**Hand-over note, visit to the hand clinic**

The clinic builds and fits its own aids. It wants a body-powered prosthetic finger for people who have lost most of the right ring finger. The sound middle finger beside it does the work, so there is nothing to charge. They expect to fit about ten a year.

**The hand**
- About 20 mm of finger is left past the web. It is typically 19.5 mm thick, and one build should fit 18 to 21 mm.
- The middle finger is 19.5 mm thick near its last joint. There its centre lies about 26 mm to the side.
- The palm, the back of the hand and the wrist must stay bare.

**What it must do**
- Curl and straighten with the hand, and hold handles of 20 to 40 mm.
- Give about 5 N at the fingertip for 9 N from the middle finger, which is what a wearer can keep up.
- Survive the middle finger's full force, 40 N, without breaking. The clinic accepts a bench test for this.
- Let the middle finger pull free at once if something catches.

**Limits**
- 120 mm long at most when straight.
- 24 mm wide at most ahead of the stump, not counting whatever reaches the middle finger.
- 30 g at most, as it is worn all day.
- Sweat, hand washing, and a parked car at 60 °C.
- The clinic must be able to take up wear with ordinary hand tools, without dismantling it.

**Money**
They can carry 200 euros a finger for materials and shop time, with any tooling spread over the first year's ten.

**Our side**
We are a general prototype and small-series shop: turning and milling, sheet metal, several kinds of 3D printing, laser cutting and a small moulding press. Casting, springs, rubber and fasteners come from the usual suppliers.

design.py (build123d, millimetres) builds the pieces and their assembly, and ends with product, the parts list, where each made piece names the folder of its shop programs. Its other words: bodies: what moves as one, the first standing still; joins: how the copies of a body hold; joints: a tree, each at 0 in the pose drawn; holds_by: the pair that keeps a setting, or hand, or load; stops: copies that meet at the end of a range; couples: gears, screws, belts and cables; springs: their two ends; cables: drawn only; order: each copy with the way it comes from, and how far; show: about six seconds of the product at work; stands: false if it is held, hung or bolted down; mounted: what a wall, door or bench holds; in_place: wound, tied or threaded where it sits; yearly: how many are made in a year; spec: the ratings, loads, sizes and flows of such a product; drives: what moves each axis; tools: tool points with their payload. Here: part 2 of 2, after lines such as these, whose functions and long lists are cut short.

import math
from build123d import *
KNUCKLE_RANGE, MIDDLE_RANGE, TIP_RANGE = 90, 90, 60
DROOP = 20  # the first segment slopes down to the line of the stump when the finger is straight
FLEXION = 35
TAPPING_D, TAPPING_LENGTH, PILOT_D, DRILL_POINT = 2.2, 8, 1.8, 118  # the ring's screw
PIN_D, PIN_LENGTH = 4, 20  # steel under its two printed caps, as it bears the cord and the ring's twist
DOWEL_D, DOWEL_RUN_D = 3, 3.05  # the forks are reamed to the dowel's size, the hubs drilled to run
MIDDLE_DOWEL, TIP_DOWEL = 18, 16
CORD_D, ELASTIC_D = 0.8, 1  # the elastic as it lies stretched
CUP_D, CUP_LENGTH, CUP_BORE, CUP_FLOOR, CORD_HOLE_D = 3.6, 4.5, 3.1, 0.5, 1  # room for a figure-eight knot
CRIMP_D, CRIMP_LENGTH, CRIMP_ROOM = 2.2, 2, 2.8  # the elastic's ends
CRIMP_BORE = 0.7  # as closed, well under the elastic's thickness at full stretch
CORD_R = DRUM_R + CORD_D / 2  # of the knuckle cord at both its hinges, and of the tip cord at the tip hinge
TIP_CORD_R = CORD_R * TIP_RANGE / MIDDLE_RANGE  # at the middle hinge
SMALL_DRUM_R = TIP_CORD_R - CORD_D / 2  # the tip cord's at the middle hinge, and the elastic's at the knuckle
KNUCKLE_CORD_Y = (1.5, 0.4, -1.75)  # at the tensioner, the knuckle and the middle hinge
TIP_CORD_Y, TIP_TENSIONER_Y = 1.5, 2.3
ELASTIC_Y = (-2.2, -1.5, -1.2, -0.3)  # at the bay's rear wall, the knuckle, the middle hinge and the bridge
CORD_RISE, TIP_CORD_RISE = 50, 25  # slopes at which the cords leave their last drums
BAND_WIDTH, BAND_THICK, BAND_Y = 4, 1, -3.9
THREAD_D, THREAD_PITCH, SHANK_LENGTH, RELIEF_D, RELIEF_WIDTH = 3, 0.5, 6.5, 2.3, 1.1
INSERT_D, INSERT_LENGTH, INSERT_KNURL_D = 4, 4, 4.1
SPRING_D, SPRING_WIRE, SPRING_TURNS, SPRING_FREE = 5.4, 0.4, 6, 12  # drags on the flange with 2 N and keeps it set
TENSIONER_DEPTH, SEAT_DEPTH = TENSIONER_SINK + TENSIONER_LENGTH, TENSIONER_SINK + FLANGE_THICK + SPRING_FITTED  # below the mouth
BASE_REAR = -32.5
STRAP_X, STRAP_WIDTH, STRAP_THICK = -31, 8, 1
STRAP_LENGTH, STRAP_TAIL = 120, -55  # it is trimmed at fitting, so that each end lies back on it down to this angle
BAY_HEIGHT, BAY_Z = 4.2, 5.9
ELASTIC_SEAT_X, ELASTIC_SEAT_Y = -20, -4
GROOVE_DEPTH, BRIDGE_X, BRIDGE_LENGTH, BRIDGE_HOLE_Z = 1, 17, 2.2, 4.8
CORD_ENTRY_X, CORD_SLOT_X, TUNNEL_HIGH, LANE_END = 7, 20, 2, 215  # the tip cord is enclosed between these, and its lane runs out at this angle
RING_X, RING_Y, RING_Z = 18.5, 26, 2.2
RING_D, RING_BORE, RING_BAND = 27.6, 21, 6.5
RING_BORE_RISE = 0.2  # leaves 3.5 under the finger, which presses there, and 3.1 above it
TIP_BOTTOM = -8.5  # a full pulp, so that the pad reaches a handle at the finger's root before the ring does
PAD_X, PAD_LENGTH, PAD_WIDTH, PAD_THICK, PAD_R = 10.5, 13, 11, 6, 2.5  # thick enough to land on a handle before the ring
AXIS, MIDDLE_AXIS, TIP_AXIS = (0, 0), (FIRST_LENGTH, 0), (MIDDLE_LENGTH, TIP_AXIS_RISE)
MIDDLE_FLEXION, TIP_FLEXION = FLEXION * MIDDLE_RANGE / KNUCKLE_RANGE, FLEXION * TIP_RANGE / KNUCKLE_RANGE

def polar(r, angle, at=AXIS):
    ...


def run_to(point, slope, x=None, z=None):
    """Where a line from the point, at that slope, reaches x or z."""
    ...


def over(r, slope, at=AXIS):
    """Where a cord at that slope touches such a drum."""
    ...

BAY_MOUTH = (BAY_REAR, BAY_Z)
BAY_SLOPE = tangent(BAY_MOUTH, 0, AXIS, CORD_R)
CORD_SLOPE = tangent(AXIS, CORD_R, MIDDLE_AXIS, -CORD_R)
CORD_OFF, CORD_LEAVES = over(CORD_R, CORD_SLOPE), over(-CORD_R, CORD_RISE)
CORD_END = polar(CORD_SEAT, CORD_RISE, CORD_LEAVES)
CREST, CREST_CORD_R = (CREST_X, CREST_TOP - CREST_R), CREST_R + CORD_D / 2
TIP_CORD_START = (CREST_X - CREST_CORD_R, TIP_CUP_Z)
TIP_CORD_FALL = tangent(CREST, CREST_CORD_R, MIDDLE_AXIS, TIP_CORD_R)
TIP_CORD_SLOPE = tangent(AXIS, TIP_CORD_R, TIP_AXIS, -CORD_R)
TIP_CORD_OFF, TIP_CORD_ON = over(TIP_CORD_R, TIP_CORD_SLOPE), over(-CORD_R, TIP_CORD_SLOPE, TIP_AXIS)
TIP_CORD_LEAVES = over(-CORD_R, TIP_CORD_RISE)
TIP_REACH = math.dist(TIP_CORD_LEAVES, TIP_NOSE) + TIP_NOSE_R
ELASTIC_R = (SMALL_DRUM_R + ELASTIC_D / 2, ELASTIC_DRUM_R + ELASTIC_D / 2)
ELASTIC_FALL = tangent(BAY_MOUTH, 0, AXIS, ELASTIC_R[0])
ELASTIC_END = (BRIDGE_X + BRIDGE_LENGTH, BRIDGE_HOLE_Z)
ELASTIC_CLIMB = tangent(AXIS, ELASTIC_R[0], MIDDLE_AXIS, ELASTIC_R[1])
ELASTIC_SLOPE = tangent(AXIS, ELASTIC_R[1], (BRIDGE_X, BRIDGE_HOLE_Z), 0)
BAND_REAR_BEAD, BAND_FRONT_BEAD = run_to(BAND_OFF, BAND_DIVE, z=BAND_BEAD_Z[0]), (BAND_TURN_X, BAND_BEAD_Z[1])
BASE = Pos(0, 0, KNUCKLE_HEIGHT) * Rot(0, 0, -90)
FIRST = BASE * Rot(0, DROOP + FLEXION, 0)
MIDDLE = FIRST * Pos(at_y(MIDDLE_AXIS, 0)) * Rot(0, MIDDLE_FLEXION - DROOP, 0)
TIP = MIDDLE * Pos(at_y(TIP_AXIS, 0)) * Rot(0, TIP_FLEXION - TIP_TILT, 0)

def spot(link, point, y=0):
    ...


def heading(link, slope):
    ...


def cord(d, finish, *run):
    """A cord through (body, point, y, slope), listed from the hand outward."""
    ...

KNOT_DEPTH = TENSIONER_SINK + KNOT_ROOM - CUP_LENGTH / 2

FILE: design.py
KNUCKLE_CORD = cord(
    CORD_D, "white plastic",
    ("base", (BASE_REAR + KNOT_DEPTH, BAY_Z), KNUCKLE_CORD_Y[0], 0),
    ("base", BAY_MOUTH, KNUCKLE_CORD_Y[0], 0),
    ("base", over(CORD_R, BAY_SLOPE), KNUCKLE_CORD_Y[1], BAY_SLOPE),
    ("base", over(CORD_R, CORD_SLOPE - DROOP), KNUCKLE_CORD_Y[1], CORD_SLOPE - DROOP),
    ("first", CORD_OFF, KNUCKLE_CORD_Y[1], CORD_SLOPE),
    ("first", over(-CORD_R, CORD_SLOPE, MIDDLE_AXIS), KNUCKLE_CORD_Y[2], CORD_SLOPE),
    ("middle", CORD_LEAVES, KNUCKLE_CORD_Y[2], CORD_RISE),
    ("middle", polar(CUP_LENGTH / 2, CORD_RISE, CORD_END), KNUCKLE_CORD_Y[2], CORD_RISE))
# The same line; its drum at the tip hinge is half as large again as at the middle hinge, so that the tip turns two thirds as far
TIP_CORD = cord(
    CORD_D, "white plastic",
    ("first", polar(-CUP_LENGTH / 2, 90, TIP_CORD_START), TIP_CORD_Y, 90),
    ("first", over(CREST_CORD_R, 90, CREST), TIP_CORD_Y, 90),
    ("first", over(CREST_CORD_R, TIP_CORD_FALL, CREST), TIP_CORD_Y, TIP_CORD_FALL),
    ("first", over(TIP_CORD_R, TIP_CORD_FALL, MIDDLE_AXIS), TIP_CORD_Y, TIP_CORD_FALL),
    ("middle", run_to(TIP_CORD_OFF, TIP_CORD_SLOPE, x=CORD_ENTRY_X), TIP_CORD_Y, TIP_CORD_SLOPE),
    ("middle", TIP_CORD_ON, TIP_CORD_Y, TIP_CORD_SLOPE),
    ("tip", TIP_CORD_LEAVES, TIP_CORD_Y, TIP_CORD_RISE),
    ("tip", polar(TIP_REACH - TENSIONER_DEPTH, TIP_CORD_RISE, TIP_CORD_LEAVES), TIP_TENSIONER_Y, TIP_CORD_RISE),
    ("tip", polar(TIP_REACH - KNOT_DEPTH, TIP_CORD_RISE, TIP_CORD_LEAVES), TIP_TENSIONER_Y, TIP_CORD_RISE))
# Latex cord, 1.5 thick and 32 long between its crimps when free; 1.4 N at 64 in the straight finger, 1.9 N at 81 in the closed one
RETURN_ELASTIC = cord(
    ELASTIC_D, "#8c93a8 rubber",
    ("base", (ELASTIC_SEAT_X - CRIMP_LENGTH, BAY_Z), ELASTIC_SEAT_Y, 0),
    ("base", (ELASTIC_SEAT_X, BAY_Z), ELASTIC_SEAT_Y, 0),
    ("base", BAY_MOUTH, ELASTIC_Y[0], 0),
    ("base", over(ELASTIC_R[0], ELASTIC_FALL), ELASTIC_Y[1], ELASTIC_FALL),
    ("first", over(ELASTIC_R[0], ELASTIC_CLIMB), ELASTIC_Y[1], ELASTIC_CLIMB),
    ("first", over(ELASTIC_R[1], ELASTIC_CLIMB, MIDDLE_AXIS), ELASTIC_Y[2], ELASTIC_CLIMB),
    ("middle", polar(SMALL_DRUM_R, ELASTIC_SLOPE, over(ELASTIC_R[1], ELASTIC_SLOPE)), ELASTIC_Y[2], ELASTIC_SLOPE),
    ("middle", (BRIDGE_X, BRIDGE_HOLE_Z), ELASTIC_Y[3], 0),
    ("middle", polar(CRIMP_LENGTH, 0, ELASTIC_END), ELASTIC_Y[3], 0))

NAVY, BLUE = "#18254d plastic", "#2550b0 plastic"
RIGHT, LEFT, BEHIND = [1, 0, 0], [-1, 0, 0], heading(BASE, 180)
TOUCH = spot(TIP, (PAD_X, TIP_BOTTOM - PAD_THICK))
STRAIGHT, CLOSED = -FLEXION, KNUCKLE_RANGE - FLEXION
HINGES = [
    ("knuckle", "base", "first", FIRST, FLEXION, KNUCKLE_RANGE, ["First segment-1", "Base-1"]),
    ("middle joint", "first", "middle", MIDDLE, MIDDLE_FLEXION, MIDDLE_RANGE, ["Middle segment-1", "First segment-1"]),
    ("tip joint", "middle", "tip", TIP, TIP_FLEXION, TIP_RANGE, ["Fingertip-1", "Middle segment-1"])]

product = {
    "name": "Body-powered prosthetic finger",
    "yearly": 10,
    "pieces": {
        "Base": {"folder": "base", "material": "PETG", "finish": NAVY},
        "Tensioner": {"folder": "tensioner", "material": "brass C360", "finish": "brass",
                      "threads": [{"male": True, "d": THREAD_D, "pitch": THREAD_PITCH, "from": [0, 0, 0], "to": [0, 0, SHANK_LENGTH - RELIEF_WIDTH]}]},
        "Liner": {"folder": "liner", "material": "rubber EPDM", "finish": "black rubber"},
        "Strap": {"bought": f"hook-and-loop strap {STRAP_WIDTH} x {STRAP_THICK}, {STRAP_LENGTH} long, non-slip back, trimmed at fitting", "material": "fabric", "finish": "#1c1c28 fabric", "grams": 0.5},
        "Pin cap": {"folder": "pin_cap", "material": "PETG", "finish": BLUE},
        "First segment": {"folder": "first_segment", "material": "PETG", "finish": NAVY},
        "Middle segment": {"folder": "middle_segment", "material": "PA12", "finish": NAVY},
        "Drive ring": {"folder": "drive_ring", "material": "PETG", "finish": NAVY},
        "Fingertip": {"folder": "fingertip", "material": "PETG", "finish": NAVY},
        "Tip pad": {"folder": "tip_pad", "material": "rubber NR", "finish": "black rubber"},
        "Tip band": {"bought": f"flat elastic {BAND_WIDTH} x {BAND_THICK}, natural rubber, 36 free between its rolled ends", "material": "rubber NR", "finish": "#e2e3cc rubber", "grams": 0.25},
        "Main pin": {"bought": f"ISO2338 {PIN_D}x{PIN_LENGTH}", "finish": "stainless steel"},
        "Middle dowel": {"bought": f"knurled pin {DOWEL_D} x {MIDDLE_DOWEL}, stainless, straight knurl at one end", "material": "stainless steel 304", "finish": "stainless steel", "grams": 1},
        "Tip dowel": {"bought": f"knurled pin {DOWEL_D} x {TIP_DOWEL}, stainless, straight knurl at one end", "material": "stainless steel 304", "finish": "stainless steel", "grams": 0.9},
        "Insert": {"bought": f"knurled press-in insert for plastics M{THREAD_D} x {INSERT_LENGTH}, brass", "material": "brass C360", "finish": "brass", "grams": 0.2,
                   "threads": [{"male": False, "d": THREAD_D, "pitch": THREAD_PITCH, "from": [0, 0, 0], "to": [0, 0, -INSERT_LENGTH]}]},
        "Tension spring": {"bought": f"compression spring {SPRING_WIRE} x {SPRING_D} x {SPRING_FREE}, {SPRING_TURNS} turns, stainless", "material": "stainless spring steel 301", "finish": "stainless steel", "grams": 0.1},
        "Ring screw": {"bought": f"TAPPING {TAPPING_D}x{TAPPING_LENGTH}", "finish": "stainless steel"},
        "Knot cup": {"bought": f"cord end cup {CUP_D} x {CUP_LENGTH}, blackened brass", "material": "brass C260", "finish": "dark grey paint", "grams": 0.13},
        "Crimp": {"bought": f"cord crimp sleeve {CRIMP_D} x {CRIMP_LENGTH}, blackened brass, closed to a bore of {CRIMP_BORE}", "material": "brass C260", "finish": "dark grey paint", "grams": 0.05},
    },
    "bodies": {
        "base": ["Base-1"],
        "first": ["First segment-1", "Middle dowel-1", "Knot cup-2"],
        "middle": ["Middle segment-1", "Drive ring-1", "Ring screw-1", "Knot cup-1", "Crimp-2"],
        "tip": ["Fingertip-1", "Tip dowel-1", "Tip pad-1", "Tip band-1", "Insert-2", "Tensioner-2", "Tension spring-2"],
    },
    "joins": [
        ["Liner-1", "Base-1", "glue"],
        ["Insert-1", "Base-1", "press"],
        ["Insert-2", "Fingertip-1", "press"],
        ["Pin cap-1", "Main pin-1", "glue"],
        ["Pin cap-2", "Main pin-1", "glue"],
        ["Middle dowel-1", "First segment-1", "press"],
        ["Tip dowel-1", "Fingertip-1", "press"],
        ["Tip pad-1", "Fingertip-1", "glue"],
    ],
    # The wearer's finger in the ring moves and holds the chain; let go, it springs straight. Worn, the pad meets the palm about 12 degrees before the stops
    "joints": [{"name": name, "type": "hinge", "on": on, "moves": moves, "at": list(link.position), "axis": RIGHT, "range": [-bent, travel - bent], "holds_by": "hand"}
               for name, on, moves, link, bent, travel, pair in HINGES],
    "stops": [{"joint": name, "at": end, "between": pair} for name, on, moves, link, bent, travel, pair in HINGES for end in (-bent, travel - bent)],
    # A cord only pulls: a push on the finger's back folds the outer hinges further, against the elastics
    "couples": [
        {"follows": "middle joint", "drive": "knuckle", "ratio": MIDDLE_RANGE / KNUCKLE_RANGE, "cable": True},
        {"follows": "tip joint", "drive": "middle joint", "ratio": TIP_CORD_R / CORD_R, "cable": True},
    ],
    "springs": [{"copy": "Tip band-1", "from": ["middle", spot(MIDDLE, BAND_REAR_BEAD, BAND_Y)], "to": ["tip", spot(TIP, BAND_FRONT_BEAD, BAND_Y)]}],
    "drives": [],
    "cables": [KNUCKLE_CORD, TIP_CORD, RETURN_ELASTIC],
    # Each cord is knotted in its tensioner first. It is threaded and knotted in its cup before its outer hinge is pinned,
    # while the loose link leaves it 15 or more of slack; then the tensioner is backed out until the straight finger has none
    "order": [
        {"put": ["Base-1"]},
        {"put": ["Liner-1"], "from": heading(BASE, -90), "travel": 10},
        {"put": ["Insert-1"], "from": BEHIND, "travel": 18},
        {"put": ["Tension spring-1"], "from": BEHIND, "travel": 14},
        {"put": ["Tensioner-1"], "from": BEHIND, "travel": 18},
        {"put": ["Crimp-1"], "from": BEHIND, "travel": 16},
        {"put": ["First segment-1"], "from": heading(FIRST, 0), "travel": 25},
        {"group": "headed", "steps": [
            {"put": ["Main pin-1"]},
            {"put": ["Pin cap-2"], "from": LEFT, "travel": 8}]},
        {"put": ["@headed"], "from": LEFT, "travel": 24},
        {"put": ["Pin cap-1"], "from": RIGHT, "travel": 8},
        {"group": "ringed", "steps": [
            {"put": ["Middle segment-1"]},
            {"put": ["Drive ring-1"], "from": heading(MIDDLE, 90), "travel": 15},
            {"put": ["Ring screw-1"], "from": heading(MIDDLE, -90), "travel": 12},
            {"put": ["Knot cup-1"], "from": heading(MIDDLE, CORD_RISE), "travel": 14}]},
        {"put": ["@ringed"], "from": heading(MIDDLE, 0), "travel": 20},
        {"put": ["Middle dowel-1"], "from": LEFT, "travel": 22},
        {"group": "padded", "steps": [
            {"put": ["Fingertip-1"]},
            {"put": ["Tip pad-1"], "from": heading(TIP, -90), "travel": 8},
            {"put": ["Insert-2"], "from": heading(TIP, TIP_CORD_RISE), "travel": 18},
            {"put": ["Tension spring-2"], "from": heading(TIP, TIP_CORD_RISE), "travel": 14},
            {"put": ["Tensioner-2"], "from": heading(TIP, TIP_CORD_RISE), "travel": 18}]},
        {"put": ["Knot cup-2"], "from": heading(FIRST, -90), "travel": 8},
        {"put": ["@padded"], "from": heading(TIP, TIP_CORD_RISE), "travel": 18},
        {"put": ["Tip dowel-1"], "from": LEFT, "travel": 22},
        {"put": ["Tip band-1"], "in_place": "threaded"},
        {"put": ["Crimp-2"], "from": heading(MIDDLE, 90), "travel": 6},
        {"put": ["Strap-1"], "in_place": "threaded"},
    ],
    "show": [
        {"move": {"knuckle": STRAIGHT}, "seconds": 1},
        {"move": {"knuckle": CLOSED / 2}, "seconds": 1.3},
        {"move": {"knuckle": STRAIGHT}, "seconds": 1.1},
        {"move": {"knuckle": CLOSED}, "seconds": 1.6},
        {"move": {"knuckle": 0}, "seconds": 1},
    ],
    "tools": [{"on": "Tip pad-1", "at": TOUCH, "payload_kg": 0.5}],
    "stands": False,
    # At work the grip presses the saddle and the strap on the stump, and their non-slip faces hold the ring's twist, which pulls mostly on one tab;
    # near the full fist only the strap's own tension presses them, so it is drawn firm.
    # A finger's full force is a test of the pieces, with the base in a fixture; skin holds no such twist
    "mounted": ["Base-1"],  # worn on the stump by its saddle and strap
    "spec": {
        "grams": 25,
        # The finger pushes the ring on the middle segment, and so turns the knuckle
        "work": [{"drive": "knuckle", "by": "finger", "out": "tip joint", "travel": TIP_RANGE, "newtons": 60}],
        # A finger's full force, closing and opening
        "loads": [
            {"on": "Tip pad-1", "newtons": 23, "way": heading(TIP, 90), "at": TOUCH},
            {"on": "Drive ring-1", "newtons": 40, "way": heading(MIDDLE, -90), "at": spot(MIDDLE, (RING_X, RING_Z + RING_BORE_RISE - RING_BORE / 2), RING_Y)},
            {"on": "Drive ring-1", "newtons": 20, "way": heading(MIDDLE, 90), "at": spot(MIDDLE, (RING_X, RING_Z + RING_BORE_RISE + RING_BORE / 2), RING_Y)},
        ],
    },
}
